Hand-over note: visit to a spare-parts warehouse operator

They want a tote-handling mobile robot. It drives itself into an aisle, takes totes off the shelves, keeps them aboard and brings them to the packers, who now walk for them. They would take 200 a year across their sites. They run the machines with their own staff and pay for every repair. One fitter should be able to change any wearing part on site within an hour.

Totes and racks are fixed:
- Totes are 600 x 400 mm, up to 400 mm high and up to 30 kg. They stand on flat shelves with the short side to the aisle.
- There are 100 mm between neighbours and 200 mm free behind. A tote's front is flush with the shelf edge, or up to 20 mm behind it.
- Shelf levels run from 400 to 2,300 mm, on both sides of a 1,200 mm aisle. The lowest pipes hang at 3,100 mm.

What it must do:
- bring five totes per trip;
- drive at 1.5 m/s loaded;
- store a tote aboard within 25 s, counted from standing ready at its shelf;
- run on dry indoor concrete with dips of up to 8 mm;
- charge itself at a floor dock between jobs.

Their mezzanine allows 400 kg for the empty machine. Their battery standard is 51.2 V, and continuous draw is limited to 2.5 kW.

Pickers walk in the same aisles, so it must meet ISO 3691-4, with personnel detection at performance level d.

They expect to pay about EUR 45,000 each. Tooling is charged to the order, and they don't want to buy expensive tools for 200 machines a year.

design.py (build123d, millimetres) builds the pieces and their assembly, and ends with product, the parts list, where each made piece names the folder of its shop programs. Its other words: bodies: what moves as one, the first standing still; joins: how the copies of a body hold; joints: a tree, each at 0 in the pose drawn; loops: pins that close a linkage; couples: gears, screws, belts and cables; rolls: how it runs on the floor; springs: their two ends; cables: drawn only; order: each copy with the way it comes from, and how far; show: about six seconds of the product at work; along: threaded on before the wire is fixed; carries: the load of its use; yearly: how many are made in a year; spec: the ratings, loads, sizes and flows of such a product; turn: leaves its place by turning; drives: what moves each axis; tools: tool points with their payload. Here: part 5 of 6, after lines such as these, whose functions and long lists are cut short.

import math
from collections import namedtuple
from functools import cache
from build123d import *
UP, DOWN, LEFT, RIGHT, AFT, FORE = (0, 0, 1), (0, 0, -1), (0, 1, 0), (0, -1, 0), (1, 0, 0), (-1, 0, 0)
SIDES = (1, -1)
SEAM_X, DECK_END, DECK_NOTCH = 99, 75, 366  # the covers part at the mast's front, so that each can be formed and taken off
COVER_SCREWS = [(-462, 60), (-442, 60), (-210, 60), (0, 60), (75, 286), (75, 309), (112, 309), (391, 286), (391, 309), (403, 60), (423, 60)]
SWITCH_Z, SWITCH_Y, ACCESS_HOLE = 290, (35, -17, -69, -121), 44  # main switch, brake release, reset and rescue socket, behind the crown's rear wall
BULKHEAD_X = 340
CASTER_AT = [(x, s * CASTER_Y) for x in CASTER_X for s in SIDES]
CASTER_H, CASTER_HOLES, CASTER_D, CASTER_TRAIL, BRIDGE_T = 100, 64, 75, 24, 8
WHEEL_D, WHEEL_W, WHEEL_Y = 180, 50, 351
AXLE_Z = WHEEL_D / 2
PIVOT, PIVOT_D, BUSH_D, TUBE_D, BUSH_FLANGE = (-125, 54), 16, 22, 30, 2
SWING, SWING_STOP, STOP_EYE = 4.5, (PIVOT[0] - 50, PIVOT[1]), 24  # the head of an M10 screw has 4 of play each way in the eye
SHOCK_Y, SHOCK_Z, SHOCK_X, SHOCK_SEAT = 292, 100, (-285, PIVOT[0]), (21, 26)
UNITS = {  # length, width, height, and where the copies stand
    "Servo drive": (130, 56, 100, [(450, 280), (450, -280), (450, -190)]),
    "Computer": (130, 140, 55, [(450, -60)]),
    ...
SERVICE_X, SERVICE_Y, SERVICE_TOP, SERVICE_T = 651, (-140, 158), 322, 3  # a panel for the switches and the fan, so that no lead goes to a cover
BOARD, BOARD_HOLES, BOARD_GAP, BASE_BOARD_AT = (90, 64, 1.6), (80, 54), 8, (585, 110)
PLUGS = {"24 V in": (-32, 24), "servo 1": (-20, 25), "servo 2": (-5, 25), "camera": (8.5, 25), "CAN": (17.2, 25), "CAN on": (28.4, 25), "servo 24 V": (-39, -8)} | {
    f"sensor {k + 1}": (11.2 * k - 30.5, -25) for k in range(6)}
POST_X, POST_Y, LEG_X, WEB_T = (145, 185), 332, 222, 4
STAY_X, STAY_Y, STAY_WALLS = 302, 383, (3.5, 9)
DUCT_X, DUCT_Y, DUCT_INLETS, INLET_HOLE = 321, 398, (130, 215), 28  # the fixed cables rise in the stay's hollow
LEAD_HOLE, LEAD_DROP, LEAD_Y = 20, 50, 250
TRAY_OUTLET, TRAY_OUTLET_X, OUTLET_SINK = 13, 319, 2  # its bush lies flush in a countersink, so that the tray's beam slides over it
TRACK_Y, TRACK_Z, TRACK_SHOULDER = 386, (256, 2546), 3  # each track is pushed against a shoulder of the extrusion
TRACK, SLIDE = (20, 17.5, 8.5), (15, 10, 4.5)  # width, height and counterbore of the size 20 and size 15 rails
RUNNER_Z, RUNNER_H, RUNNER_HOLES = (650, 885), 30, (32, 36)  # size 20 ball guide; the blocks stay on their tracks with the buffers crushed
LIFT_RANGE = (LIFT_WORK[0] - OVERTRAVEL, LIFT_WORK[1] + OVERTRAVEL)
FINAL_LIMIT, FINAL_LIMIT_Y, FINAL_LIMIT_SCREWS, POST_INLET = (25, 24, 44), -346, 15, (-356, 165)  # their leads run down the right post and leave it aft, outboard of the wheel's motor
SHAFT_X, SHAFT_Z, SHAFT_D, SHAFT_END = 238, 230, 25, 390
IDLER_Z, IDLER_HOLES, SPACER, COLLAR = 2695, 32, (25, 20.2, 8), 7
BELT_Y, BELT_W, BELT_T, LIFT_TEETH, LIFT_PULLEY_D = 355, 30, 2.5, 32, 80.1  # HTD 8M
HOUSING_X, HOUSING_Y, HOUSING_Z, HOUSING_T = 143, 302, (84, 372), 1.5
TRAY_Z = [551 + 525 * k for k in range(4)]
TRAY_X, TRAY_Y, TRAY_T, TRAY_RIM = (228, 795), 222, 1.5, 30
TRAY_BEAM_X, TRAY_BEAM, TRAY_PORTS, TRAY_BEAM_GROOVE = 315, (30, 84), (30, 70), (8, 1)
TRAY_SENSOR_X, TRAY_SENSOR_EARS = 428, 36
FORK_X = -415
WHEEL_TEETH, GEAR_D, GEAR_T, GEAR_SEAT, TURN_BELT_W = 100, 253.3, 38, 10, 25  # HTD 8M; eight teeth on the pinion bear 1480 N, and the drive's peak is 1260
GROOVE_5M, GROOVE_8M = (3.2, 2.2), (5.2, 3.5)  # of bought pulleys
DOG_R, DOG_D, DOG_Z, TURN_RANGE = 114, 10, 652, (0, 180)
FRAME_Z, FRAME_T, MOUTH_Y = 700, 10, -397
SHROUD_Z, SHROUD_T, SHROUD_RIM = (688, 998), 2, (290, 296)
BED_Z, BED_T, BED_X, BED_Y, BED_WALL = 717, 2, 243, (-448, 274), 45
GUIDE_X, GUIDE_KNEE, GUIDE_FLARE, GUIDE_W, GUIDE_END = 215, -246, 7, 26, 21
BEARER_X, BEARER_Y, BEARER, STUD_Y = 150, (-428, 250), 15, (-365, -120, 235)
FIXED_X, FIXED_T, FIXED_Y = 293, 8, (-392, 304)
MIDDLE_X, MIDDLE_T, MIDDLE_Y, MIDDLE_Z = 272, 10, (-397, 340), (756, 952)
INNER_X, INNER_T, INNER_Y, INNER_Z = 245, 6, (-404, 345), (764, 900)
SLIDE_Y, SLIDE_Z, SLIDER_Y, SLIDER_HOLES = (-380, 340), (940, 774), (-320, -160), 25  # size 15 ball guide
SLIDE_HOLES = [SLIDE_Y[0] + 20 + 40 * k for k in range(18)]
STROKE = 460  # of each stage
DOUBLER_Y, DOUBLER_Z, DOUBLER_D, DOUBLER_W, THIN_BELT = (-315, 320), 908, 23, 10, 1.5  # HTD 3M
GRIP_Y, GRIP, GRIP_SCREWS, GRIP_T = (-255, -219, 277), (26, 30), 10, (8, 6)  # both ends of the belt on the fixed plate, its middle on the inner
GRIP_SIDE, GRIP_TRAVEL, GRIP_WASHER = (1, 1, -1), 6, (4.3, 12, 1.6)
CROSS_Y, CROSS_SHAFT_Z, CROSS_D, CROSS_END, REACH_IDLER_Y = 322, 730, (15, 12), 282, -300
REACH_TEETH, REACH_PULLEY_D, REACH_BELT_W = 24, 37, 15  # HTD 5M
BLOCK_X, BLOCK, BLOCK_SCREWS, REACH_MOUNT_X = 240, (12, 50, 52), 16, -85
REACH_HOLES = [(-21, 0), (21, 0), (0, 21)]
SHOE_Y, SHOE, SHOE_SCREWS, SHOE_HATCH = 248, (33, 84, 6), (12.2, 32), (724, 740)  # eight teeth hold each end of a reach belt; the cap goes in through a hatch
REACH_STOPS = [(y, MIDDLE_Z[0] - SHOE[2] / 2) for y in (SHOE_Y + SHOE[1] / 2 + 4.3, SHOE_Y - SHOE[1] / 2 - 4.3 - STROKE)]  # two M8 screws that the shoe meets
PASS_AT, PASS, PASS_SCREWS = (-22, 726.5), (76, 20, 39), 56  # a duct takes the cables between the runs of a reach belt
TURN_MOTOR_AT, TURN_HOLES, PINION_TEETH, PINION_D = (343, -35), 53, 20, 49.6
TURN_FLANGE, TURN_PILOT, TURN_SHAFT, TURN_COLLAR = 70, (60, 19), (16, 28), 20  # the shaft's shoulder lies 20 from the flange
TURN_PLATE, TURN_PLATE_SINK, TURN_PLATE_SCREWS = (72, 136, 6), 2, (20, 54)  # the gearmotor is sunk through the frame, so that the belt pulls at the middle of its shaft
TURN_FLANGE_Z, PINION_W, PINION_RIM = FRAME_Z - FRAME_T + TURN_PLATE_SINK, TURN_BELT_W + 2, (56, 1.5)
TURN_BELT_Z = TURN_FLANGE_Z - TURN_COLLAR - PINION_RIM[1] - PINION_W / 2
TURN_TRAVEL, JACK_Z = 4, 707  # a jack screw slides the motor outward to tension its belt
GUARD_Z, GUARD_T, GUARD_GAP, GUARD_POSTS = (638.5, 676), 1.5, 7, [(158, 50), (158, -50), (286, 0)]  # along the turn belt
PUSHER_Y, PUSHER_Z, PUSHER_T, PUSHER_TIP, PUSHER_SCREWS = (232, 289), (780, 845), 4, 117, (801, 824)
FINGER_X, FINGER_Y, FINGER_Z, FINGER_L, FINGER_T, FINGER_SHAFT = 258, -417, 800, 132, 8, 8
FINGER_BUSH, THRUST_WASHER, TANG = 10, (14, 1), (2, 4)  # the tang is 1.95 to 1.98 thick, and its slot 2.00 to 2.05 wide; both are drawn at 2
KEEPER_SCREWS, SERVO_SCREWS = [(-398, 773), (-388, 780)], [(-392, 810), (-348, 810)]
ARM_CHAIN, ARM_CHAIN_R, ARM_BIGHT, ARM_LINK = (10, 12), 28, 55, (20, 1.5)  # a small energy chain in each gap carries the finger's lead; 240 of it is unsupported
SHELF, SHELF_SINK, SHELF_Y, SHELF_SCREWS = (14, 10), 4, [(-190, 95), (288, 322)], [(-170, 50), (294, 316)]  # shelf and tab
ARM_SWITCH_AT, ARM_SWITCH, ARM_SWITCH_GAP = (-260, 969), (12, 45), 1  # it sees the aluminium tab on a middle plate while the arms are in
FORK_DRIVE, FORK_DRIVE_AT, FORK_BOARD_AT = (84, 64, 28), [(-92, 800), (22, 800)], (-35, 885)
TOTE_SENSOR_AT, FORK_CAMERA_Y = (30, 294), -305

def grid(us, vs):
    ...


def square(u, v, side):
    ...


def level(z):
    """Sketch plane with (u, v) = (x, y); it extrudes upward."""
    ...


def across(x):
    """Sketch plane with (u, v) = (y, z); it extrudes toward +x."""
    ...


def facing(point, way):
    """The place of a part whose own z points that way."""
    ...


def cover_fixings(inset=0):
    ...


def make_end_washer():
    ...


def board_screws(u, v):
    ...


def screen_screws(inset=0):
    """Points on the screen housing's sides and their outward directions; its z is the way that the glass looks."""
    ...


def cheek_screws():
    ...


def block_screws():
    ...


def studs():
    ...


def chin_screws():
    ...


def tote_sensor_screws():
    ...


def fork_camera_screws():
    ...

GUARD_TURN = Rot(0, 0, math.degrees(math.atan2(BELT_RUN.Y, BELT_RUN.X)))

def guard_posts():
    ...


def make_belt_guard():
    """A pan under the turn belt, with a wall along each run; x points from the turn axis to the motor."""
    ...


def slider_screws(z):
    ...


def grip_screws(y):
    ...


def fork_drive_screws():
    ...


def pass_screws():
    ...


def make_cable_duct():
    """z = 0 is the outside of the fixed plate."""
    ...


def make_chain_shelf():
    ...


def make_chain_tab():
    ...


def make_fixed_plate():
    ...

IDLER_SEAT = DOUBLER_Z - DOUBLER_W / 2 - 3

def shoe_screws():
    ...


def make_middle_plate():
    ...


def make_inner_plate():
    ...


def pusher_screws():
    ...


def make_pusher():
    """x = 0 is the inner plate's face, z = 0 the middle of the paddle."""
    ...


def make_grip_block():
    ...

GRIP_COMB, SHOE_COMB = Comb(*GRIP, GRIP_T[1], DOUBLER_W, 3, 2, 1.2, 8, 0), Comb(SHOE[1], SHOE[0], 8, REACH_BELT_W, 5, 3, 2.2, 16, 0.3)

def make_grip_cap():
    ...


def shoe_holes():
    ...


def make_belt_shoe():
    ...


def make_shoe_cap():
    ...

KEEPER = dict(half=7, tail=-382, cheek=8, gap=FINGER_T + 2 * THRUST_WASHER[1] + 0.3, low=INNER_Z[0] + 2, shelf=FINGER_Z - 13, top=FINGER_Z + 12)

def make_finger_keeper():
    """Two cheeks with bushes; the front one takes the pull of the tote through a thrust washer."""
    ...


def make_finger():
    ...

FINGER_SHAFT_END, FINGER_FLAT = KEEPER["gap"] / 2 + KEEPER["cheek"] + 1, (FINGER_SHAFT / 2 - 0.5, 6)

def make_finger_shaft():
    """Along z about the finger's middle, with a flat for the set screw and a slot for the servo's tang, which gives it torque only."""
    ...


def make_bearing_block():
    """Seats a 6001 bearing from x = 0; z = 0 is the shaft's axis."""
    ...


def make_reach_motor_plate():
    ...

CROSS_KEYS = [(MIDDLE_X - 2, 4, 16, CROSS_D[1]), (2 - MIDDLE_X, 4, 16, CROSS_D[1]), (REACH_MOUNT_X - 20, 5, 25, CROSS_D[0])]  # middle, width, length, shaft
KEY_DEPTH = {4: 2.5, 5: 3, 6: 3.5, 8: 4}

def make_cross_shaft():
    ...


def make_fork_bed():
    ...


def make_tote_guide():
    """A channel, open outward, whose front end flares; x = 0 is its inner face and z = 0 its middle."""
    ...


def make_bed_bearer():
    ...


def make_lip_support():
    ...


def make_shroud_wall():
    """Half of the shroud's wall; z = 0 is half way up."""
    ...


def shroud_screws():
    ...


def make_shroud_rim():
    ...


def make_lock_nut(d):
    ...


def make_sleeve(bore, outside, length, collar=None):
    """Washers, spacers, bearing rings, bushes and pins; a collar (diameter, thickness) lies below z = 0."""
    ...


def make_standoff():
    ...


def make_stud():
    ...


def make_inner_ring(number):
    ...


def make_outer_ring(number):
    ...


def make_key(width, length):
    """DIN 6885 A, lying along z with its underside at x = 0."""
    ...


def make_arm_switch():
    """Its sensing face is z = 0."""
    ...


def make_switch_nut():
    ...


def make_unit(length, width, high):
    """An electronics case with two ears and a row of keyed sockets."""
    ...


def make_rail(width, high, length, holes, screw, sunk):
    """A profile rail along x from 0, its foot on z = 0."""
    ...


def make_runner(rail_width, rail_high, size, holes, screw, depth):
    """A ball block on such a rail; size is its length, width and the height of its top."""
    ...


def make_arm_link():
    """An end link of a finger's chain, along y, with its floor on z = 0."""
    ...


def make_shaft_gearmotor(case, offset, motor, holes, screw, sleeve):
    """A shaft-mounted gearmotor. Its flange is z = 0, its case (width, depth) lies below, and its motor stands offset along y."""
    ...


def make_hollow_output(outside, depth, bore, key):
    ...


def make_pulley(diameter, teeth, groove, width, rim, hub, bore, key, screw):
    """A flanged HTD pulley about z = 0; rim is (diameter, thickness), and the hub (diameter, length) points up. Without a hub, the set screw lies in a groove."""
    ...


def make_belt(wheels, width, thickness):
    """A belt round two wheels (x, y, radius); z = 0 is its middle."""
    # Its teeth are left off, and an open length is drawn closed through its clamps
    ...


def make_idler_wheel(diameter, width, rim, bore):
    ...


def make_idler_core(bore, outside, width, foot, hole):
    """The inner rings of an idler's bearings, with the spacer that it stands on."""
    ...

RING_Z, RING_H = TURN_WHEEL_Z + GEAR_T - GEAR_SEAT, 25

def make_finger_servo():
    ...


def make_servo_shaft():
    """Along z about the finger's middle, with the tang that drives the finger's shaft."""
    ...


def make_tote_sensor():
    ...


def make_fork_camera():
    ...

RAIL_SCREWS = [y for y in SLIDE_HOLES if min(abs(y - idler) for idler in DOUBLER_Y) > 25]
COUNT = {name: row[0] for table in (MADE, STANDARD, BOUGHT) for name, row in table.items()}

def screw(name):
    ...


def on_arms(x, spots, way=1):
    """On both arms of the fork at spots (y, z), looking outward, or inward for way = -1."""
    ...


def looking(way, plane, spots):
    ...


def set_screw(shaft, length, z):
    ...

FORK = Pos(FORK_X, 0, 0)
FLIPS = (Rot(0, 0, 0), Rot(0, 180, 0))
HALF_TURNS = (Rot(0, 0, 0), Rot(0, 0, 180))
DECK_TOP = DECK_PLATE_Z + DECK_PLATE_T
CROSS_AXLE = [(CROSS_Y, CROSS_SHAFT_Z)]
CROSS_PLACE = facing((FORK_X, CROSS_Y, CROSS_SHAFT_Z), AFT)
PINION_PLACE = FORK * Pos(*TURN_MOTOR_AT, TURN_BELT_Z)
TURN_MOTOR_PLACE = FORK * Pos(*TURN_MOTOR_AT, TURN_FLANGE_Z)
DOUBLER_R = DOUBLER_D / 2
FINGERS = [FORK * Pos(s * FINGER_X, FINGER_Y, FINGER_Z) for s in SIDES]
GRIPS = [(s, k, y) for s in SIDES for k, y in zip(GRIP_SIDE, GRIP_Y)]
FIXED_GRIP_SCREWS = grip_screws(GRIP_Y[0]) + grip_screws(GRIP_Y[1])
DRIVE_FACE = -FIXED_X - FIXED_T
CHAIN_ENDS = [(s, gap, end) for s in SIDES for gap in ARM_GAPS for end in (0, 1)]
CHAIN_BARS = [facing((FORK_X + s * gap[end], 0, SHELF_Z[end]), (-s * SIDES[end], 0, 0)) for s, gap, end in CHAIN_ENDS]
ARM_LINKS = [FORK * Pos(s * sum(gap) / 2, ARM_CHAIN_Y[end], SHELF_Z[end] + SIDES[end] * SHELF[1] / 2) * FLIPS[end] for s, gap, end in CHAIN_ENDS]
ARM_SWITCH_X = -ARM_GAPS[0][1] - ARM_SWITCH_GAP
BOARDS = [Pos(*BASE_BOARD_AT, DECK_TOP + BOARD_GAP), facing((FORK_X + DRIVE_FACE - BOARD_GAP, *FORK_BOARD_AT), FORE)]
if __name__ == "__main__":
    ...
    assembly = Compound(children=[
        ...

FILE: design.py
        *[TURN_MOTOR_PLACE * place * screw("Turn motor screw") for place in looking(DOWN, level(-TURN_PLATE[2]), square(0, 0, TURN_HOLES))],  # Turn motor screw
        PINION_PLACE * make_pulley(PINION_D, PINION_TEETH, GROOVE_8M, PINION_W, PINION_RIM, None, TURN_SHAFT[0], 5, 5),  # Turn pinion-1
        PINION_PLACE * set_screw(TURN_SHAFT[0], 12, 0) * screw("Pinion set screw"),  # Pinion set screw-1
        FORK * Pos(0, 0, TURN_BELT_Z) * make_belt([(0, 0, GEAR_D / 2), (*TURN_MOTOR_AT, PINION_D / 2)], TURN_BELT_W, BELT_T),  # Turn belt-1
        FORK * facing((TURN_MOTOR_AT[0] - TURN_FLANGE / 2 - 20, TURN_MOTOR_AT[1], JACK_Z), FORE) * screw("Jack screw"),  # Jack screw-1
        *[FORK * Pos(*spot, GUARD_Z[0] + GUARD_T) * make_standoff() for spot in guard_posts()],  # Guard post
        FORK * GUARD_TURN * make_belt_guard(),  # Belt guard-1
        *[FORK * place * screw("Belt guard screw") for place in looking(DOWN, level(GUARD_Z[0]), guard_posts())],  # Belt guard screw
        # Extension drive
        CROSS_PLACE * make_cross_shaft(),  # Cross shaft-1
        *[CROSS_PLACE * Pos(d / 2 - KEY_DEPTH[width], 0, z) * make_key(width, length) for z, width, length, d in CROSS_KEYS[:2]],  # Reach key
        *[CROSS_PLACE * Pos(d / 2 - KEY_DEPTH[width], 0, z) * make_key(width, length) for z, width, length, d in CROSS_KEYS[2:]],  # Reach motor key
        CROSS_PLACE * Pos(0, 0, REACH_MOUNT_X) * make_shaft_gearmotor((56, 40), 45, (60, 105), REACH_HOLES, 4, 22),  # Reach gearmotor-1
        CROSS_PLACE * Pos(0, 0, REACH_MOUNT_X - 1) * make_hollow_output(22, 38, CROSS_D[0], 5),  # Reach output-1
        FORK * Pos(REACH_MOUNT_X, CROSS_Y, CROSS_SHAFT_Z) * make_reach_motor_plate(),  # Reach motor plate-1
        *[CROSS_PLACE * Pos(*spot, REACH_MOUNT_X + 10) * screw("Reach motor screw") for spot in REACH_HOLES],  # Reach motor screw
        *[FORK * Pos(s * BLOCK_X, CROSS_Y, CROSS_SHAFT_Z) * turn * make_bearing_block() for s, turn in zip(SIDES, HALF_TURNS)],  # Bearing block
        *[place * make_inner_ring("6001") for place in on_arms(BLOCK_X, CROSS_AXLE)],  # Shaft inner ring
        *[place * make_outer_ring("6001") for place in on_arms(BLOCK_X, CROSS_AXLE)],  # Shaft outer ring
        *[FORK * place * screw("Block screw") for place in looking(DOWN, level(FRAME_Z - FRAME_T), block_screws())],  # Block screw
        *[place * make_pulley(REACH_PULLEY_D, REACH_TEETH, GROOVE_5M, 17, (42, 1.5), (22, 9), CROSS_D[1], 4, 4) for place in on_arms(MIDDLE_X, CROSS_AXLE, -1)],  # Reach pulley
        *[place * set_screw(CROSS_D[1], 5, 14.5) * screw("Reach set screw") for place in on_arms(MIDDLE_X, CROSS_AXLE, -1)],  # Reach set screw
        *[place * make_idler_wheel(REACH_PULLEY_D, REACH_BELT_W, 42, 12) for place in on_arms(MIDDLE_X, [(REACH_IDLER_Y, CROSS_SHAFT_Z)], -1)],  # Reach idler
        *[place * make_idler_core(12, 20, REACH_BELT_W, FIXED_X - MIDDLE_X, 8) for place in on_arms(MIDDLE_X, [(REACH_IDLER_Y, CROSS_SHAFT_Z)], -1)],  # Reach idler core
        *[place * make_end_washer() for place in on_arms(FIXED_X + FIXED_T, [(REACH_IDLER_Y, CROSS_SHAFT_Z)])],  # End washer
        *[place * screw("Reach idler screw") for place in on_arms(FIXED_X + FIXED_T + 3, [(REACH_IDLER_Y, CROSS_SHAFT_Z)])],  # Reach idler screw
        *[facing((FORK_X + s * MIDDLE_X, 0, CROSS_SHAFT_Z), AFT) * make_belt([(y, 0, REACH_PULLEY_D / 2) for y in (REACH_IDLER_Y, CROSS_Y)], REACH_BELT_W, THIN_BELT) for s in SIDES],  # Reach belt
        # Arms
        *[FORK * Pos(s * (FIXED_X + FIXED_T / 2), 0, 0) * make_fixed_plate() for s in SIDES],  # Fixed plate
        *[FORK * place * screw("Cheek screw") for place in looking(DOWN, level(FRAME_Z - FRAME_T), cheek_screws())],  # Cheek screw
        *[place * make_cable_duct() for place in on_arms(FIXED_X + FIXED_T, [PASS_AT])],  # Cable duct
        *[place * screw("Duct screw") for place in on_arms(FIXED_X + FIXED_T + 3, pass_screws())],  # Duct screw
        *[place * make_runner(*SLIDE[:2], (58.8, 32, 16), square(0, 0, SLIDER_HOLES), 3, 4) for place in on_arms(MIDDLE_X + MIDDLE_T / 2, grid(SLIDER_Y, SLIDE_Z[:1]))],  # Outer block
        *[place * make_sleeve(3.2, 7, 0.5) for place in on_arms(FIXED_X + FIXED_T, slider_screws(SLIDE_Z[0]))],  # Outer block washer
        *[place * screw("Outer block screw") for place in on_arms(FIXED_X + FIXED_T + 0.5, slider_screws(SLIDE_Z[0]))],  # Outer block screw
        *[place * screw("Reach stop") for place in on_arms(FIXED_X + FIXED_T, REACH_STOPS)],  # Reach stop
        *[FORK * Pos(s * MIDDLE_X, 0, 0) * make_middle_plate() for s in SIDES],  # Middle plate
        *[place * make_rail(*SLIDE[:2], SLIDE_Y[1] - SLIDE_Y[0], [y - SLIDE_Y[0] for y in SLIDE_HOLES], 3, SLIDE[2]) for place in on_arms(MIDDLE_X + MIDDLE_T / 2, [(SLIDE_Y[0], SLIDE_Z[0])])],  # Outer guide
        *[place * screw("Outer rail screw") for place in on_arms(MIDDLE_X + MIDDLE_T / 2 + SLIDE[1] - SLIDE[2], grid(RAIL_SCREWS, SLIDE_Z[:1]))],  # Outer rail screw
        *[place * make_runner(*SLIDE[:2], (58.8, 32, 16), square(0, 0, SLIDER_HOLES), 3, 4) for place in on_arms(INNER_X + INNER_T, grid(SLIDER_Y, SLIDE_Z[1:]))],  # Inner block
        *[place * make_sleeve(3.2, 7, 0.5) for place in on_arms(MIDDLE_X + MIDDLE_T / 2, slider_screws(SLIDE_Z[1]))],  # Inner block washer
        *[place * screw("Inner block screw") for place in on_arms(MIDDLE_X + MIDDLE_T / 2 + 0.5, slider_screws(SLIDE_Z[1]))],  # Inner block screw
        *[FORK * Pos(s * MIDDLE_X, y, DOUBLER_Z) * make_idler_wheel(DOUBLER_D, DOUBLER_W, 26, 8) for s in SIDES for y in DOUBLER_Y],  # Doubler
        *[FORK * Pos(s * MIDDLE_X, y, DOUBLER_Z) * make_idler_core(8, 10, DOUBLER_W, DOUBLER_Z - IDLER_SEAT, 5.2) for s in SIDES for y in DOUBLER_Y],  # Doubler core
        *[FORK * Pos(s * MIDDLE_X, y, DOUBLER_Z + DOUBLER_W / 2 + 2) * screw("Doubler screw") for s in SIDES for y in DOUBLER_Y],  # Doubler screw
        *[FORK * Pos(s * MIDDLE_X, 0, DOUBLER_Z) * make_belt([(0, y, DOUBLER_R) for y in DOUBLER_Y], DOUBLER_W, THIN_BELT) for s in SIDES],  # Doubler belt
        *[FORK * Pos(s * (MIDDLE_X + k * (DOUBLER_R + THIN_BELT + GRIP_T[0] / 2)), y, DOUBLER_Z) * make_grip_block() for s, k, y in GRIPS],  # Grip block
        *[FORK * facing((s * (MIDDLE_X + k * (DOUBLER_R + THIN_BELT)), y, DOUBLER_Z), (s * k, 0, 0)) * make_grip_cap() for s, k, y in GRIPS],  # Grip cap
        *[place * make_sleeve(*GRIP_WASHER) for place in on_arms(FIXED_X + FIXED_T, FIXED_GRIP_SCREWS)],  # Grip washer
        *[place * screw("Fixed grip screw") for place in on_arms(FIXED_X + FIXED_T + GRIP_WASHER[2], FIXED_GRIP_SCREWS)],  # Fixed grip screw
        *[place * screw("Inner grip screw") for place in on_arms(INNER_X, grip_screws(GRIP_Y[2]), -1)],  # Inner grip screw
        *[FORK * Pos(s * MIDDLE_X, SHOE_Y, MIDDLE_Z[0] - SHOE[2]) * make_belt_shoe() for s in SIDES],  # Belt shoe
        *[FORK * place * screw("Shoe screw") for place in looking(DOWN, level(MIDDLE_Z[0] - SHOE[2]), grid((MIDDLE_X, -MIDDLE_X), shoe_screws()))],  # Shoe screw
        *[FORK * Pos(s * MIDDLE_X, SHOE_Y, MIDDLE_Z[0] - SHOE[2]) * Rot(0, 0, 90) * make_shoe_cap() for s in SIDES],  # Shoe cap
        *[FORK * Pos(s * MIDDLE_X, SHOE_Y, 0) * place * screw("Shoe cap screw") for s in SIDES for place in looking(DOWN, level(MIDDLE_Z[0] - SHOE[2] - SHOE_COMB.thick), shoe_holes())],  # Shoe cap screw
        *[FORK * Pos(s * (INNER_X + INNER_T / 2), 0, 0) * make_inner_plate() for s in SIDES],  # Inner plate
        *[place * make_rail(*SLIDE[:2], SLIDE_Y[1] - SLIDE_Y[0], [y - SLIDE_Y[0] for y in SLIDE_HOLES], 3, SLIDE[2]) for place in on_arms(INNER_X + INNER_T, [(SLIDE_Y[0], SLIDE_Z[1])])],  # Inner guide
        *[place * screw("Inner rail screw") for place in on_arms(INNER_X + INNER_T + SLIDE[1] - SLIDE[2], grid(SLIDE_HOLES, SLIDE_Z[1:]))],  # Inner rail screw
        *[FORK * Pos(s * INNER_X, 0, sum(PUSHER_Z) / 2) * flip * make_pusher() for s, flip in zip(SIDES, FLIPS)],  # Pusher
        *[place * screw("Pusher screw") for place in on_arms(INNER_X - PUSHER_T, pusher_screws(), -1)],  # Pusher screw
        *[FORK * Pos(s * FINGER_X, 0, 0) * make_finger_keeper() for s in SIDES],  # Finger keeper
        *[place * screw("Keeper screw") for place in on_arms(INNER_X, KEEPER_SCREWS, -1)],  # Keeper screw
        *[place * facing((0, k * KEEPER["gap"] / 2, 0), (0, k, 0)) * make_sleeve(FINGER_SHAFT, FINGER_BUSH, KEEPER["cheek"]) for place in FINGERS for k in SIDES],  # Finger bush
        *[place * facing((0, k * FINGER_T / 2, 0), (0, k, 0)) * make_sleeve(FINGER_SHAFT + 0.1, *THRUST_WASHER) for place in FINGERS for k in SIDES],  # Thrust washer
        *[place * facing((0, 0, 0), LEFT) * make_finger_shaft() for place in FINGERS],  # Finger shaft
        *[FORK * Pos(s * FINGER_X, 0, 0) * make_finger_servo() for s in SIDES],  # Finger servo
        *[place * facing((0, 0, 0), LEFT) * make_servo_shaft() for place in FINGERS],  # Servo shaft
        *[place * screw("Servo screw") for place in on_arms(INNER_X, SERVO_SCREWS, -1)],  # Servo screw
        *[place * make_finger() for place in FINGERS],  # Finger
        *[place * facing((FINGER_FLAT[0] + 6, 0, 0), AFT) * screw("Finger set screw") for place in FINGERS],  # Finger set screw
        *[place * make_chain_shelf() for place in CHAIN_BARS[::2]],  # Chain shelf
        *[place * make_chain_tab() for place in CHAIN_BARS[1::2]],  # Chain tab
        *[place * Pos(y, 0, SHELF[0] - SHELF_SINK) * screw("Shelf screw") for place, (_, _, end) in zip(CHAIN_BARS, CHAIN_ENDS) for y in SHELF_SCREWS[end]],  # Shelf screw
        *[place * make_arm_link() for place in ARM_LINKS],  # Arm link
        *[place * Pos(0, 0, ARM_LINK[1]) * screw("Link screw") for place in ARM_LINKS],  # Link screw
        FORK * facing((ARM_SWITCH_X, *ARM_SWITCH_AT), FORE) * make_arm_switch(),  # Arm switch-1
        FORK * facing((DRIVE_FACE, *ARM_SWITCH_AT), FORE) * make_switch_nut(),  # Switch nut-1
        # Bed, sensors and shroud
        FORK * make_fork_bed(),  # Fork bed-1
        *[FORK * Pos(s * GUIDE_X, 0, BED_Z + BED_WALL / 2) * flip * make_tote_guide() for s, flip in zip(SIDES, FLIPS)],  # Tote guide
        *[FORK * place * make_stud() for place in looking(DOWN, level(BED_Z), studs())],  # Bed stud
        *[FORK * Pos(s * BEARER_X, 0, FRAME_Z) * make_bed_bearer() for s in SIDES],  # Bed bearer
        *[FORK * place * make_lock_nut(5) for place in looking(DOWN, level(FRAME_Z - FRAME_T), studs())],  # Bed nut
        *[FORK * Pos(x, 0, 0) * make_lip_support() for x, _ in chin_screws()[::2]],  # Lip support
        *[FORK * place * screw("Lip screw") for place in looking(DOWN, level(FRAME_Z - FRAME_T), chin_screws())],  # Lip screw
        FORK * Pos(*TOTE_SENSOR_AT, FRAME_Z) * make_tote_sensor(),  # Tote sensor-1
        *[FORK * place * screw("Tote sensor screw") for place in looking(DOWN, level(FRAME_Z - FRAME_T), tote_sensor_screws())],  # Tote sensor screw
        FORK * Pos(0, FORK_CAMERA_Y, FRAME_Z - FRAME_T) * make_fork_camera(),  # Fork camera-1
        *[FORK * Pos(*spot, FRAME_Z) * screw("Fork camera screw") for spot in fork_camera_screws()],  # Fork camera screw
        *[FORK * place * make_unit(*FORK_DRIVE) for place in looking(FORE, across(DRIVE_FACE), FORK_DRIVE_AT)],  # Fork drive
        *[FORK * place * screw("Fork drive screw") for place in looking(FORE, across(DRIVE_FACE - 3), fork_drive_screws())],  # Fork drive screw
        *[FORK * place * make_sleeve(3.2, 6, BOARD_GAP) for place in looking(FORE, across(DRIVE_FACE), board_screws(*FORK_BOARD_AT))],  # Fork board spacer
        *[FORK * place * screw("Fork board screw") for place in looking(FORE, across(DRIVE_FACE - BOARD_GAP - BOARD[2]), board_screws(*FORK_BOARD_AT))],  # Fork board screw
        *[FORK * Pos(0, 0, (sum(SHROUD_Z) - SHROUD_T) / 2) * flip * make_shroud_wall() for flip in FLIPS],  # Shroud wall
        FORK * Pos(0, 0, SHROUD_Z[1] - SHROUD_T) * make_shroud_rim(),  # Shroud rim-1
        *[FORK * Pos(*spot, SHROUD_Z[1]) * screw("Shroud screw") for spot in shroud_screws()],  # Shroud screw
    ])


# ======== The product
def every(*names):
    return [f"{name}-{n + 1}" for name in names for n in range(COUNT[name])]


def share(k, parts, *names):
    """The k-th of so many equal shares of each name's copies."""
    return [f"{name}-{n + 1}" for name in names for n in range(k * COUNT[name] // parts, (k + 1) * COUNT[name] // parts)]


def half(k, *names):
    return share(k, 2, *names)


def chain_end(m):
    """The shelf or tab at the m-th end of the fingers' chains, its link, and their screws. Each arm has four, from the fixed plate inward."""
    return [f"Chain {('shelf', 'tab')[m % 2]}-{m // 2 + 1}", *share(m, len(CHAIN_ENDS), "Arm link", "Link screw", "Shelf screw")]


def put(copies, way=None, travel=40):
    return {"put": copies, "from": list(way), "travel": travel} if way else {"put": copies}


def steer(copies, *moves):
    return {"put": copies, "path": [list(move) for move in moves]}


def group(name, steps):
    return {"group": name, "steps": steps}


def joint(name, kind, parent, child, at, axis, span=None, **more):
    return {"name": name, "type": kind, "on": parent, "moves": child, "at": list(at), "axis": list(axis), **({"range": list(span)} if span else {}), **more}

def fixed(how, hosts, copies):
    """Joins each copy to a host; the copies are dealt to the hosts in equal shares."""
    return [[copy, hosts[n * len(hosts) // len(copies)], how] for n, copy in enumerate(copies)]


def cable(diameter, *runs, finish="black rubber"):
    """A cable along runs (body, corner, corner, ...), straight between the corners and bent round each."""
    spots = [(run[0], Vector(point)) for run in runs for point in run[1:]]
    through = [(*spots[0], spots[1][1] - spots[0][1])]
    for k, ((_, before), (body, corner), (_, after)) in enumerate(zip(spots, spots[1:], spots[2:])):
        come, go = corner - before, after - corner
        leg = min(5 * diameter, (0.48 if k else 0.9) * come.length, (0.48 if k < len(spots) - 3 else 0.9) * go.length)
        through += [(body, corner - come.normalized() * leg, come), (body, corner + go.normalized() * leg, go)]
    through.append((*spots[-1], spots[-1][1] - spots[-2][1]))
    return {"d": diameter, "finish": finish, "through": [[body, list(point), list(way.normalized())] for body, point, way in through]}


HANDS = list(enumerate(zip(SIDES, ("left", "right"))))
FRONT_SCREWS = 2 * sum(x < SEAM_X for x, _ in COVER_SCREWS)
LIFT_RATIO = 360 / (8 * LIFT_TEETH)  # degrees of the pulley for each mm
REACH_RATIO = 360 / (5 * REACH_TEETH)

BODIES = {
    "frame": ["Floor plate-1"],
    "lift shaft": every("Lift shaft", "Lift key", "Lift output", "Lift pulley", "Lift set screw", "Bearing insert", "Insert set screw"),
    "carriage": every("Runner", "Runner screw", "Carriage side", "Runner plate", "Carriage rib", "Home flag", "Yoke", "Boom", "Turntable", "Belt block", "Clamp bolt", "Belt cap",
                      "Clamp screw", "Tension bolt", "Tension nut", "Turn wheel", "Wheel dog", "Ring outer", "Outer ring screw", "Turntable screw", "Hub dowel", "Striker",
                      "Cable clip", "Clip screw", "Chain arm", "Chain arm screw", "Chain end", "Chain end screw", "Plug plate", "Coupler"),
    "fork": ["IO board-2", *(f"Grip {part}-{n}" for part in ("block", "cap") for n in (1, 2, 4, 5)), *chain_end(0), *chain_end(4)] + every(
        "Fork frame", "Ring inner", "Inner ring screw", "Frame dog", "Turn gearmotor", "Turn motor washer", "Turn motor screw", "Turn belt", "Reach gearmotor", "Reach motor plate", "Reach motor screw",
        "Bearing block", "Shaft outer ring", "Block screw", "Reach idler core", "End washer", "Reach idler screw", "Reach belt", "Fixed plate", "Cheek screw", "Outer block", "Outer block screw",
        "Fixed grip screw", "Reach stop", "Fork bed", "Tote guide", "Bed stud", "Bed bearer", "Bed nut", "Lip support", "Lip screw", "Tote sensor", "Tote sensor screw", "Fork camera",
        "Fork camera screw", "Fork drive", "Fork drive screw", "Fork board spacer", "Fork board screw", "Shroud wall", "Shroud rim", "Shroud screw",
        "Guard post", "Belt guard", "Belt guard screw", "Cable duct", "Duct screw", "Outer block washer", "Grip washer", "Jack screw", "Bore grommet", "Home sensor", "Home sensor screw",
        "Fork dowel", "Turn motor plate", "Turn plate screw", "Arm switch", "Switch nut"),
    "turn pinion": every("Turn output", "Turn pinion", "Pinion set screw"),
    "cross shaft": every("Cross shaft", "Reach key", "Reach motor key", "Reach output", "Shaft inner ring", "Reach pulley", "Reach set screw"),
}
JOINTS = [
    joint("lift", "slide", "frame", "carriage", (POST_X[0], TRACK_Y, RUNNER_Z[0]), UP, LIFT_RANGE),
    joint("lift shaft", "hinge", "frame", "lift shaft", (SHAFT_X, 0, SHAFT_Z), RIGHT),
    joint("turn", "hinge", "carriage", "fork", (FORK_X, 0, RING_Z), UP, TURN_RANGE),
    joint("turn pinion", "hinge", "fork", "turn pinion", PINION_PLACE.position, DOWN),
    joint("cross shaft", "hinge", "fork", "cross shaft", CROSS_PLACE.position, AFT),
]
# A belt that is clamped to a slide is listed by its pulley and its clamp; each belt is drawn at rest on the body that carries its wheels
COUPLES = [
    {"follows": "lift shaft", "drive": "lift", "ratio": LIFT_RATIO, "between": ["Lift pulley-1", "Belt block-2"], "belt": "Lift belt-1"},
    {"follows": "turn pinion", "drive": "turn", "between": ["Turn pinion-1", "Turn wheel-1"], "belt": "Turn belt-1"},
    {"follows": "cross shaft", "drive": "left reach", "ratio": REACH_RATIO, "between": ["Reach pulley-1", "Belt shoe-1"], "belt": "Reach belt-1"},
    {"follows": "right reach", "drive": "cross shaft", "ratio": 1 / REACH_RATIO, "between": ["Belt shoe-2", "Reach pulley-2"], "belt": "Reach belt-2"},
]
LOOPS, SPRINGS = [], []
# 750 W gives 2.39 N m and 200 W 0.64 N m at 3000 rpm, with a tenth lost in the gearing. The reach drive moves both arms, and their tips go twice as far, with half the force.
DRIVES = [
    {"joint": "lift", "by": ["Lift gearmotor-1", "Lift output-1"], "rated": 1320, "peak": 3900, "speed": 510, "brake": True},
    {"joint": "turn", "by": ["Turn gearmotor-1", "Turn output-1"], "rated": 55, "peak": 160, "speed": 90, "brake": True},
    {"joint": "left reach", "by": ["Reach gearmotor-1", "Reach output-1"], "rated": 600, "peak": 1500, "speed": 300},
]
for k, (s, hand) in HANDS:
    n = k + 1
    BODIES |= {
        f"{hand} swing arm": half(k, "Swing plate", "Pivot tube", "Strut cheek", "Stop lever", "Pivot bush", "Wheel gearmotor", "Gearbox screw") + [f"Clevis {part}-{4 * k + 2}" for part in ("pin", "shim", "clip")],
        f"{hand} wheel": half(k, "Wheel output", "Wheel core", "Tyre", "Wheel screw"),
        f"{hand} strut": [f"Strut body-{n}"], f"{hand} strut rod": [f"Strut rod-{n}"],
        f"{hand} top idler": half(k, "Top idler", "Idler outer ring"),
        f"{hand} reach idler": [f"Reach idler-{n}"],
        f"{hand} middle arm": half(k, "Middle plate", "Outer guide", "Outer rail screw", "Inner block", "Inner block washer", "Inner block screw", "Doubler core", "Doubler screw", "Doubler belt",
                                   "Belt shoe", "Shoe screw", "Shoe cap", "Shoe cap screw") + chain_end(4 * k + 1) + chain_end(4 * k + 2),
        f"{hand} front doubler": [f"Doubler-{2 * k + 1}"], f"{hand} rear doubler": [f"Doubler-{2 * n}"],
        f"{hand} inner arm": half(k, "Inner plate", "Inner guide", "Inner rail screw", "Inner grip screw", "Pusher", "Pusher screw", "Finger keeper", "Keeper screw", "Finger bush",
                                  "Finger servo", "Servo screw") + [f"Grip block-{3 * n}", f"Grip cap-{3 * n}", *chain_end(4 * k + 3)],
        f"{hand} finger": half(k, "Finger", "Finger shaft", "Thrust washer", "Servo shaft", "Finger set screw"),
    }
    strut, arm = [(x, s * SHOCK_Y, SHOCK_Z) for x in SHOCK_X], FORK_X + s * MIDDLE_X
    JOINTS += [
        joint(f"{hand} swing", "hinge", "frame", f"{hand} swing arm", (PIVOT[0], s * SHOCK_Y, PIVOT[1]), LEFT, (-SWING, SWING), holds_by="load"),
        joint(f"{hand} wheel", "hinge", f"{hand} swing arm", f"{hand} wheel", (0, s * WHEEL_Y, AXLE_Z), LEFT),
        joint(f"{hand} strut", "hinge", "frame", f"{hand} strut", strut[0], LEFT),
        joint(f"{hand} strut rod", "slide", f"{hand} strut", f"{hand} strut rod", strut[1], AFT, (-4, 4)),
        joint(f"{hand} top idler", "hinge", "frame", f"{hand} top idler", (SHAFT_X, s * BELT_Y, IDLER_Z), RIGHT),
        joint(f"{hand} reach idler", "hinge", "fork", f"{hand} reach idler", (arm, REACH_IDLER_Y, CROSS_SHAFT_Z), AFT),
        joint(f"{hand} reach", "slide", "fork", f"{hand} middle arm", (arm, SLIDER_Y[0], SLIDE_Z[0]), RIGHT, (0, STROKE)),
        joint(f"{hand} telescope", "slide", f"{hand} middle arm", f"{hand} inner arm", (arm, SLIDER_Y[0], SLIDE_Z[1]), RIGHT, (0, STROKE)),
        *(joint(f"{hand} {end} doubler", "hinge", f"{hand} middle arm", f"{hand} {end} doubler", (arm, y, DOUBLER_Z), (0, 0, s)) for end, y in zip(("front", "rear"), DOUBLER_Y)),
        joint(f"{hand} finger", "hinge", f"{hand} inner arm", f"{hand} finger", FINGERS[k].position, (0, -s, 0), (0, 90)),
    ]
    COUPLES += [
        {"follows": f"{hand} top idler", "drive": "lift shaft", "between": [f"Top idler-{n}", f"Lift pulley-{n}"], "belt": f"Lift belt-{n}"},
        {"follows": f"{hand} reach idler", "drive": "cross shaft", "between": [f"Reach idler-{n}", f"Reach pulley-{n}"], "belt": f"Reach belt-{n}"},
        # The arm's travel turns both doublers through their belt; they are listed as a free pair
        {"follows": f"{hand} rear doubler", "drive": f"{hand} front doubler", "between": [f"Doubler-{2 * n}", f"Doubler-{2 * k + 1}"], "belt": f"Doubler belt-{n}"},
        {"follows": f"{hand} telescope", "drive": f"{hand} reach", "ratio": 1, "between": [f"Grip cap-{3 * n}", f"Grip cap-{3 * k + 1}"], "belt": f"Doubler belt-{n}"},
    ]
    LOOPS.append({"between": [f"{hand} strut rod", f"{hand} swing arm"], "at": list(strut[1]), "axis": list(LEFT)})
    SPRINGS.append({"copy": f"Strut spring-{n}", "from": [f"{hand} strut", [SHOCK_X[0] + SHOCK_SEAT[0], *strut[0][1:]]], "to": [f"{hand} strut rod", [SHOCK_X[1] - SHOCK_SEAT[1], *strut[1][1:]]]})
    DRIVES += [
        {"joint": f"{hand} wheel", "by": [f"Wheel gearmotor-{n}", f"Wheel output-{n}"], "rated": 33, "peak": 100, "speed": 1200, "brake": True},
        {"joint": f"{hand} finger", "by": [f"Finger servo-{n}", f"Servo shaft-{n}"], "rated": 1, "peak": 2, "speed": 180},
    ]
for n, (x, y) in enumerate(CASTER_AT, 1):
    BODIES |= {f"caster {n}": [f"Caster fork-{n}"], f"caster wheel {n}": [f"Caster wheel-{n}"]}
    JOINTS += [joint(f"caster {n}", "hinge", "frame", f"caster {n}", (x, y, CASTER_H), UP),
               joint(f"caster wheel {n}", "hinge", f"caster {n}", f"caster wheel {n}", (x + CASTER_TRAIL, y, CASTER_D / 2), LEFT)]

JOINS = [
    *fixed("weld", ["Floor plate-1"], every("Side rail", "Inner rail", "Bulkhead", "Cross member", "Sill", "Housing tab", "Pivot lug", "Toggle lug", "Front lidar bracket",
                                              "Front bumper rail", "Rear bumper rail", "Camera bridge", "Nose tab", "Stop bracket", "Mount leg")),
    ["Mount leg-1", "Sill-1", "weld"], ["Plug plate-1", "Boom-2", "weld"],
    ["Rear lidar bracket-1", "Caster bridge-4", "weld"], *fixed("weld", every("Inner rail"), every("Battery ledge")),
    *([copy, rail, "weld"] for copy in every("Cross member", "Sill", "Bulkhead") for rail in every("Inner rail")),
    *fixed("weld", ["Bulkhead-1"], every("Side rail")), *fixed("weld", every("Inner rail") * 2, every("Deck boss")),
    *(join for rail in ("Side rail", "Inner rail") for join in fixed("weld", every(rail) * 2, every("Caster bridge"))),
    *fixed("weld", every("Side rail"), every("Cover boss")[:FRONT_SCREWS]), *fixed("weld", every("Side rail"), every("Cover boss")[FRONT_SCREWS:-2]),
    *fixed("weld", every("Nose tab"), every("Cover boss")[-2:]),
    *(join for name in ("Swing plate", "Strut cheek", "Stop lever") for join in fixed("weld", every("Pivot tube"), every(name))),
    *fixed("glue", every("Front bumper rail", "Rear bumper rail"), every("Sensing edge")), ["Battery pad-1", "Bulkhead-1", "glue"], ["Display-1", "Screen housing-1", "glue"],
    *fixed("press", ["Screen bracket-1"], every("Screen nut")),
    # Cable bushes hold by barbs that aren't drawn
    *fixed("press", ["Right column-1"], every("Cable bush", "Outlet bush")), *fixed("press", ["Left column-1"], every("Lead bush")),
    *fixed("press", ["Left column-1", "Right column-1"], every("Inlet bush")), *fixed("press", every("Tray beam"), every("Beam bush")), ["Bore grommet-1", "Fork frame-1", "snap"],
    # Bronze bushes, grommets, dowels and spring pins are sold oversize, and drawn at the size of their holes
    *fixed("press", every("Pivot tube"), every("Pivot bush")), *fixed("press", every("Finger keeper"), every("Finger bush")),
    ["Wheel dog-1", "Turn wheel-1", "press"], *fixed("press", ["Fork frame-1"], every("Frame dog")), ["Hub dowel-1", "Turntable-1", "press"], *fixed("press", every("Side rail"), every("Foot dowel")),
    *fixed("press", ["Bulkhead-1"], every("Mount dowel")), *fixed("press", [*every("Fixed plate"), "Fork frame-1"], every("Fork dowel")),
    *fixed("weld", ["Top beam-1"], every("Antenna pan", "Beam hanger")),
    *fixed("press", every("Top idler"), every("Idler outer ring")),
    *fixed("weld", every("Tray"), every("Left tray bracket")), *fixed("weld", every("Tray"), every("Right tray bracket")),
    *fixed("weld", ["Yoke-1"], every("Carriage side", "Boom")), *fixed("weld", ["Turntable-1"], every("Boom")), ["Home flag-1", "Carriage side-1", "weld"],
    *fixed("weld", every("Carriage side"), every("Runner plate")), *fixed("weld", every("Carriage side"), every("Carriage rib")), *fixed("weld", every("Runner plate"), every("Carriage rib")),
    *fixed("weld", every("Runner plate"), every("Striker")),
    *fixed("press", ["Cross shaft-1"], every("Shaft inner ring")), [*every("Shroud wall"), "weld"],
    *fixed("weld", ["Fork bed-1"], every("Tote guide")), *fixed("press", ["Fork bed-1"], every("Bed stud")), *fixed("weld", ["Shroud rim-1"], every("Shroud wall")),
]


def drive_module(k, s, hand):
    out, inside, n = (0, s, 0), (0, -s, 0), k + 1
    pins, clips, shims = half(k, "Clevis pin"), half(k, "Clevis clip"), half(k, "Pivot shim")
    return [
        group(f"{hand} wheel", [put([f"Wheel core-{n}", f"Tyre-{n}"])]),
        group(f"{hand} drive", [
            put([f"Pivot tube-{n}"]), put([f"Strut cheek-{2 * k + 1}", f"Strut cheek-{2 * n}"], out, 90), put([f"Stop lever-{n}"], inside, 20), put([f"Swing plate-{n}"], out, 30),
            put([f"Pivot bush-{2 * k + 1}"], inside, 30), put([f"Pivot bush-{2 * n}"], out, 30), put(half(k, "Wheel gearmotor", "Wheel output"), inside, 90),
            put(half(k, "Gearbox screw"), out), put([f"@{hand} wheel"], out, 20), put(half(k, "Wheel screw"), out, 70)]),
        put([f"@{hand} drive"], UP, 350), put(shims[:2], UP, 60), put([f"Pivot pin-{n}"], inside, 130), put(shims[2:], out, 15), put([f"Pivot clip-{n}"], AFT, 20),
        put([f"Swing stop-{n}"], out, 30), put([f"Swing stop nut-{n}"], inside, 20),
        group(f"{hand} strut", [put([f"Strut body-{n}"]), put([f"Strut spring-{n}"], AFT, 100), put([f"Strut rod-{n}"], AFT, 100)]),
        put([f"@{hand} strut"], UP, 80), put(half(k, "Toggle link"), UP, 120), put(pins, out, 45), put(half(k, "Clevis shim"), inside, 8), put(clips, UP, 30),
    ]


def lift_drive():
    steps = [put(every("Lift gearmotor", "Lift output")), put(["Lift motor plate-1"], LEFT), put(every("Lift motor bolt"), LEFT)]
    for k, (s, hand) in HANDS:
        out, inside = (0, s, 0), (0, -s, 0)
        steps += [group(f"{hand} half shaft", [
            put(half(k, "Lift shaft")), put(half(k, "Flange bearing", "Bearing insert"), out, 150), put(half(k, "Bearing plate"), out, 120), put(half(k, "Flange bolt"), inside),
            put(half(k, "Insert set screw"), FORE, 20), put(half(k, "Lift key"), AFT, 20), put(half(k, "Lift pulley"), out, 70), put(half(k, "Lift set screw"), FORE, 20)]),
            put([f"@{hand} half shaft"], out, 230)]
    return [group("lift drive", steps), put(["@lift drive"], UP, 320), put(every("Mount dowel", "Mount bolt"), AFT, 30), put(every("Leg bolt"), LEFT, 30)]


def mast_side(k, s, hand):
    out, inside = (0, s, 0), (0, -s, 0)
    fittings = [
        [steer(every("Limit switch"), (0, -24, 0), (0, 0, 100)), put(every("Switch screw"), RIGHT, 20), put(every("Lead bush"), RIGHT, 15)],
        [put(every("Final limit"), FORE), put(every("Final limit screw"), FORE), put(["Outlet bush-1", *every("Chain socket")], FORE, 15), put(["Outlet bush-2"], AFT, 15),
         steer(["Chain anchor-1"], (-25, 0, 0), (0, 120, 0)), put(every("Anchor screw"), LEFT, 120)]]
    return [
        *(group(f"buffer {m + 1}", [put(share(m, 4, "Buffer block")), put(half(k, name), way, 20)]) for m, name, way in ((2 * k, "Buffer", UP), (2 * k + 1, "Top buffer", DOWN))),
        group(f"{hand} column", [
            put([f"{hand.title()} column-1"]), put(half(k, "Inlet bush"), inside, 15), put(half(k, "Track"), FORE, 60), put(half(k, "Track screw"), FORE), put(half(k, "Runner"), UP, 2200),
            *(put([f"@buffer {m + 1}"], FORE, 50) for m in (2 * k, 2 * k + 1)), put(half(k, "Buffer screw"), FORE, 55), *fittings[k]]),
        put([f"@{hand} column"], UP, 400), put(half(k, "Foot bolt", "Tray sleeve", "Foot dowel"), out, 40), put(half(k, "Mount tie"), UP, 250), put(half(k, "Tie bolt"), inside, 60),
    ]


def mast_head(k, s, hand):
    out, inside, n = (0, s, 0), (0, -s, 0), k + 1
    first, second = ([f"Idler inner ring-{m}", f"Idler outer ring-{m}"] for m in (2 * k + 1, 2 * n))
    return [
        group(f"{hand} idler", [put([f"Top idler-{n}"]), put(first, out, 20), put([f"Idler spacer-{n}"], inside, 30), put(second, inside, 20), put([f"Idler stub-{n}"], out),
                                put([f"Idler collar-{n}"], inside)]),
        put([f"@{hand} idler"], UP, 110), put(half(k, "Stub screw")[::2], out, 30),
    ]


def cladding(k, s, hand):
    out = (0, s, 0)
    return [put([f"{hand.title()} cladding-1"], out, 80), put(half(k, "Cladding screw") + half(k, "Stub screw", "Tray bolt")[1::2], out, 70)]


def belt_clamps(k, s, hand):
    return [put(half(k, "Belt block"), AFT, 15), put(half(k, "Clamp bolt"), (0, -s, 0), 30), steer(half(k, "Tension bolt"), (0, 0, 180), (0, -100 * s, 0)),
            *(put([nut], way, 25) for nut, way in zip(half(k, "Tension nut"), (DOWN, UP))),
            {"put": half(k, "Lift belt"), "in_place": "threaded"}, put(half(k, "Belt cap"), AFT, 10), put(half(k, "Clamp screw"), AFT, 30)]


def fit_chain_end(m, way):
    bar, end_link, link_screw, *screws = chain_end(m)
    toward = (UP, DOWN)[m % 2]
    return [group(f"chain end {m + 1}", [put([bar]), put([end_link], toward, 15), put([link_screw], toward, 20)]), put([f"@chain end {m + 1}"], way, 20), put(screws, way, 25)]


def arm(k, s, hand):
    """Each chain, with the finger's lead in it, is snapped to its end links just before its two plates are closed."""
    out, inside, n = (s, 0, 0), (-s, 0, 0), k + 1
    return [
        group(f"{hand} fixed plate", [put(half(k, "Fixed plate")), put(share(k, 3, "Fork dowel"), DOWN, 20), *fit_chain_end(4 * k, inside)]),
        group(f"{hand} inner arm", [
            put(half(k, "Inner plate")), put(half(k, "Inner guide"), out), put(half(k, "Inner rail screw"), out), put(half(k, "Inner block"), LEFT, 720),
            put(half(k, "Pusher"), inside), put(half(k, "Pusher screw"), inside), put(half(k, "Finger keeper"), out), put(half(k, "Keeper screw"), inside),
            put([f"Finger bush-{2 * k + 1}"], LEFT, 12), put([f"Finger bush-{2 * n}"], RIGHT, 12), put(half(k, "Finger"), UP), put(half(k, "Thrust washer"), UP), put(half(k, "Finger shaft"), RIGHT),
            put(half(k, "Finger servo", "Servo shaft"), LEFT), put(half(k, "Servo screw"), inside), put(half(k, "Finger set screw"), AFT, 12), *fit_chain_end(4 * k + 3, out)]),
        group(f"{hand} arm", [
            put(half(k, "Middle plate")), put(half(k, "Outer guide"), out), put(half(k, "Outer rail screw"), out), put(half(k, "Outer block"), LEFT, 720),
            put(half(k, "Belt shoe"), DOWN), put(half(k, "Shoe screw"), DOWN), *fit_chain_end(4 * k + 1, out), *fit_chain_end(4 * k + 2, inside),
            put([f"Doubler-{2 * k + 1}", f"Doubler core-{2 * k + 1}"], inside), put([f"Doubler-{2 * n}", f"Doubler core-{2 * n}"], inside),
            put(half(k, "Doubler screw"), UP, 60), {"put": half(k, "Doubler belt"), "in_place": "threaded"}, steer(half(k, "Grip cap")[:2], (-1.7 * s, 0, 0), (0, 0, -40)),
            steer([f"Grip cap-{3 * n}"], (1.7 * s, 0, 0), (0, 0, -40)),
            put([f"Grip block-{3 * n}"], inside), put([f"@{hand} inner arm"], inside), put(half(k, "Inner block washer"), out), put(half(k, "Inner block screw"), out), put(half(k, "Inner grip screw"), inside),
            put(half(k, "Grip block")[:2], out), put([f"@{hand} fixed plate"], out), put(half(k, "Outer block washer", "Grip washer", "Cable duct"), out, 50),
            put(half(k, "Outer block screw", "Fixed grip screw", "Reach stop", "Duct screw"), out),
            put(half(k, "Reach idler", "Reach idler core"), DOWN), put(half(k, "End washer"), out), put(half(k, "Reach idler screw"), out)]),
        put([f"@{hand} arm"], UP, 320), put(half(k, "Cheek screw"), DOWN), {"put": half(k, "Reach belt"), "in_place": "threaded"},
        steer(half(k, "Shoe cap"), (0, 0, -14), (130 * s, 0, 0)), put(half(k, "Shoe cap screw"), DOWN, 70),
    ]


def fork():
    shaft = [put(["Cross shaft-1"]), put(["Reach motor key-1"], LEFT, 15), put(every("Reach gearmotor", "Reach output"), FORE, 220), put(["Reach motor plate-1"], AFT, 380), put(every("Reach motor screw"), AFT)]
    for k, (s, _) in HANDS:
        shaft += [put(half(k, "Shaft inner ring", "Shaft outer ring"), (s, 0, 0), 50), put(half(k, "Bearing block"), (s, 0, 0), 50), put(half(k, "Reach key"), LEFT, 15),
                  put(half(k, "Reach pulley"), (s, 0, 0)), put(half(k, "Reach set screw"), RIGHT, 15)]
    return [
        group("cross shaft", shaft),
        group("turn wheel", [put(["Turn wheel-1"]), put(["Wheel dog-1"], UP, 25)]),
        group("turn motor", [put(["Turn motor plate-1"]), put(every("Turn gearmotor", "Turn output"), UP, 70), put(every("Turn motor screw"), DOWN),
                             put(["Turn pinion-1"], DOWN), put(["Pinion set screw-1"], FORE, 20)]),
        group("bed", [put(["Fork bed-1"]), put(every("Bed stud"), UP), put(every("Tote guide"), UP, 60)]),
        group("shroud", [put(["Shroud rim-1"]), put(["Shroud wall-1"], DOWN), put(["Shroud wall-2"], DOWN)]),
        group("fork", [
            put(["Fork frame-1"]), put(every("Frame dog", "Guard post", "Home sensor"), DOWN), put(every("Home sensor screw"), DOWN),
            put(every("Ring outer", "Ring inner"), DOWN), put(every("Inner ring screw", "Bore grommet"), UP), put(["@turn wheel"], DOWN, 50), put(every("Outer ring screw"), DOWN, 50),
            put(share(2, 3, "Fork dowel"), UP, 20), put(["@turn motor"], AFT, 100), put(every("Turn motor washer"), DOWN), put(every("Turn plate screw"), DOWN),
            {"put": ["Turn belt-1"], "in_place": "wound"},  # the endless belt goes on from below, on the bench
            put(["@cross shaft"], UP), put(every("Block screw"), DOWN), put(["Fork camera-1"], DOWN), put(every("Fork camera screw"), UP), put(every("Lip support", "Bed bearer", "Tote sensor"), UP),
            put(every("Lip screw", "Tote sensor screw"), DOWN),
            # The fork's leads are laid on the open frame now, with its three pigtails hanging through the bore
            put(["@bed"], UP, 100), put(every("Bed nut"), DOWN, 20),
            *(step for k, (s, hand) in HANDS for step in arm(k, s, hand)), steer(["Jack screw-1"], (-70, 0, 0), (0, 0, -150)), put(["Belt guard-1"], DOWN, 60), put(every("Belt guard screw"), DOWN, 15),
            put(every("Fork drive", "Fork board spacer", "Arm switch"), FORE), put(["IO board-2"], FORE), put(every("Fork drive screw", "Fork board screw", "Switch nut"), FORE),
            put(["@shroud"], UP, 330), put(every("Shroud screw"), UP)]),
    ]


ORDER = [
    put(["Floor plate-1"]), put(every("Inner rail", "Side rail"), UP, 60), put(every("Cross member", "Sill", "Bulkhead", "Caster bridge"), UP, 320),
    put(every("Housing tab", "Pivot lug", "Toggle lug", "Front lidar bracket", "Rear lidar bracket", "Deck boss", "Battery ledge", "Camera bridge", "Front bumper rail", "Rear bumper rail",
              "Nose tab", "Stop bracket", "Mount leg"), UP, 130),
    *(put([copy], way, 30) for copy, (_, way) in zip(every("Cover boss"), cover_fixings())),
    *(put(share(n, 4, "Caster plate", "Caster fork", "Caster wheel"), DOWN, 110) for n in range(4)), put(every("Caster screw"), DOWN, 30),
    *(step for k, (s, hand) in HANDS for step in drive_module(k, s, hand)),
    *lift_drive(),
    *(step for k, (s, hand) in HANDS for step in mast_side(k, s, hand)),
    put(every("Tray beam"), AFT, 60), put(every("Beam bush"), AFT, 15), put(half(0, "Tray bolt")[::2], LEFT, 70), put(half(1, "Tray bolt")[::2], RIGHT, 70),
    *(step for k, (s, hand) in HANDS for step in mast_head(k, s, hand)),
    group("top beam", [put(["Top beam-1"]), put(every("Antenna pan", "Beam hanger", "Beacon"), DOWN, 60), put(every("Beacon screw"), AFT, 20)]), put(["@top beam"], UP, 100),
    *(steer(half(k, "Hanger screw", "Idler screw"), (0, -25 * s, 0), (0, 0, -100)) for k, (s, _) in HANDS),
    group("carriage", [put(["Yoke-1"]), put(["Boom-1"], LEFT, 180), put(["Boom-2"], RIGHT, 180), put(["Turntable-1"], UP), put(["Carriage side-1"], LEFT), put(["Carriage side-2"], RIGHT),
                       put(["Runner plate-1"], LEFT), put(["Runner plate-2"], RIGHT), put(every("Carriage rib"), FORE), put(every("Striker"), FORE), put(every("Home flag", "Hub dowel"), UP),
                       put(every("Cable clip", "Plug plate"), LEFT), put(every("Clip screw"), LEFT), put(every("Coupler"), AFT)]),
    # The portal is tight by now; the carriage is run up and down it before the runner screws are tightened
    put(["@carriage"], FORE, 250), put(every("Runner screw"), FORE, 30),
    group("chain arm", [put(["Chain arm-1"]), put(["Chain end-1"], FORE, 20), put(every("Chain end screw"), FORE, 30)]),
    steer(["@chain arm"], (0, 0, 260), (35, 0, 0), (0, 130, 0)), put(every("Chain arm screw"), LEFT, 30),
    *(step for k, (s, hand) in HANDS for step in belt_clamps(k, s, hand) + cladding(k, s, hand)),
    steer(["Cross housing-1"], (-60, 0, 0), (0, 0, 100), (-900, 0, 0)), put(every("Housing screw"), FORE, 20),
    put(every("Lidar", "Floor camera"), UP, 150), put(every("Lidar screw", "Camera screw", "Lidar guard"), UP, 70), put(every("Guard screw"), UP, 20), put(["Battery pad-1"], AFT),
    put(["Stop button-1", "Charge contacts-1"], UP, 150), put(["Panel nut-1", *every("Contact screw")], DOWN, 24), put(["Sensing edge-1"], FORE, 60), put(["Sensing edge-2"], AFT, 60),
    group("service panel", [put(["Service panel-1"]), put(every("Main switch", "Brake release", "Reset button", "Rescue socket", "Fan"), AFT), put(every("Fan screw"), AFT),
                            put(every("Panel nut")[2:] + every("Fan nut"), FORE, 30)]),
    group("electronics", [put(["Electronics plate-1"]), put(["@service panel"], UP), put(every(*UNITS, "Base board spacer"), UP), put(["IO board-1"], UP),
                          put(every("Unit screw", "Base board screw", "Service screw"), UP)]),
    put(["@electronics"], UP, 250), put(every("Deck screw"), UP, 20), put(["Battery-1"], AFT, 470), put(every("Battery stop"), AFT), put(every("Battery screw"), AFT),
    *fork(), put(["@fork"], UP, 100), put(every("Turntable screw"), DOWN, 50),
    *(step for n in range(len(TRAY_Z)) for step in (
        group(f"tray {n + 1}", [put(share(n, 4, "Tray")), put(share(n, 4, "Left tray bracket", "Right tray bracket"), DOWN), put(share(n, 4, "Tray sensor"), LEFT), put(share(n, 4, "Tray sensor screw"), RIGHT)]),
        steer([f"@tray {n + 1}"], (0, 0, 100), (300, 0, 0)))),
    put(every("Bracket screw"), AFT, 20),
    put(["Stop button-2"], RIGHT), steer(["Panel nut-2"], (0, 21, 0), (-48, 0, 0), (0, 120, 0)),
    group("screen bracket", [put(["Screen bracket-1"]), *(put([copy], (-way[0], way[2], 0), 15) for copy, (_, way) in zip(every("Screen nut"), screen_screws()))]),
    put(["@screen bracket"], RIGHT), put(every("Screen mount screw", "Cable bush"), RIGHT, 20),
    group("screen", [put(["Screen housing-1"]), put(["Display-1"], LEFT, 50), put(["Display bracket-1"], LEFT, 30), put(every("Display screw"), LEFT)]), put(["@screen"], RIGHT, 50),
    *(put([copy], (way[0], -way[2], 0), 15) for copy, (_, way) in zip(every("Screen screw"), screen_screws())),
    steer(["Front cover-1"], (0, 0, 110), (-950, 0, 0)), steer(["Rear cover-1"], (0, 0, 75), (750, 0, 0)),
    *(put([copy], way, 20) for copy, (_, way) in zip(every("Cover screw"), cover_fixings())),
]


def socket(name, k=0, copy=0):
    """The foot and the tail of the plug in one of a unit's three sockets."""
    length, _, high, spots = UNITS[name]
    x, y = spots[copy]
    return [(x + 0.3 * k * length, y, DECK_TOP + high + rise) for rise in (0, 40)]


def fork_socket(copy, k):
    y, z = FORK_DRIVE_AT[copy]
    return on_fork(*((DRIVE_FACE - FORK_DRIVE[2] - rise, y + 0.3 * k * FORK_DRIVE[0], z) for rise in (0, 36)))


def plug(board, name):
    x, y = PLUGS[name]
    return [tuple((BOARDS[board] * Pos(x + 2.5, y, rise)).position) for rise in (6, 40)]


def link(diameter, start, end):
    """From socket to socket, over the tops of the units."""
    top = max(start[0][2], end[0][2], DECK_TOP + 101) + 4 * diameter
    return cable(diameter, ("frame", start[0], (*start[0][:2], top), (*end[0][:2], top), end[0]))


def forward(s, z):
    """Through the bulkhead, past the cross housing and along an inner rail."""
    return [(385, s * 125, 195 + z), (BULKHEAD_X + 8, s * 150, 150 + z), (300, s * 215, 80 + z), (240, s * 226, z + 10), (HOUSING_X, s * 226, z), (-660, s * 226, z)]


def upward(x, y):
    """Through the bulkhead's side window and into the left column's channel, below the reach of the belt clamps."""
    return [(400, 338, 315), (BULKHEAD_X + 14, 340, 190), (292, 346, 160), (276, y, 195), (x, y, 310)]


def into_stay(s, inlet, x, y, dip):
    """Through the bulkhead's side window and a bush into the hollow of a column's stay."""
    z = DUCT_INLETS[inlet] - dip
    return [(390, s * 335, 322), (390, s * 335, z), (DUCT_X, s * 335, z), (DUCT_X + 1, s * y, z), (x, s * y, z + 75)]


def tray_lead(n, z):
    """Up the left stay, along the tray's beam, and out to the sensor."""
    x, y, low = 326 + 6 * (n % 2), 393 + 9 * (n // 2), z - TRAY_T - LEAD_DROP
    return cable(4, ("frame", *plug(0, f"sensor {n + 1}"), OVER_UNITS, *into_stay(1, 1, x, y, 3), (x, y, low - 22), (TRAY_OUTLET_X + 1, y, low + 3), (TRAY_OUTLET_X - 2, STAY_Y - 25, low + 1),
                     (TRAY_BEAM_X, LEAD_Y, low), (352, LEAD_Y, low), (378, TRAY_Y + 15, z + 15), (TRAY_SENSOR_X - 24, TRAY_Y + 15, z + 15)), finish=PALE_CABLE)


def wheel_lead(s, hand, diameter, start, shift):
    """Through the bulkhead to the end of a wheel's motor; shift sets it beside the others."""
    way = [(372, 222, 315), (BULKHEAD_X, 200, 245), (315, 232, 160), (300, 275, 115)]
    return cable(diameter, ("frame", *start, *((x, s * (y - shift), z) for x, y, z in way)), (f"{hand} swing arm", (255, s * (287 - 1.5 * shift), AXLE_Z)))


def final_limit_lead(n, z):
    """Through the bulkhead's side window, under the lift pulley and up inside the right post."""
    x, y, low = sum(POST_X) / 2, POST_INLET[0] + 3 * SIDES[n], POST_INLET[1]
    return cable(4, ("frame", *socket("Safety controller"), (420, -150, 325), (400, y, 315), (385, y, low), (x, y, low), (x, y, z - 40), (x, FINAL_LIMIT_Y, z), (POST_X[0], FINAL_LIMIT_Y, z)),
                 finish=PALE_CABLE)


def to_panel(k):
    """The back of a switch or socket on the service panel, with a way to it."""
    return [(SERVICE_X - 25 - run, SWITCH_Y[k], SWITCH_Z) for run in (25, 0)]


def to_battery(y):
    """Through the service panel's window and down to the battery's socket."""
    return [(622, y, 262), (634, y, 226), (664, y, 220), (664, y, 155)]
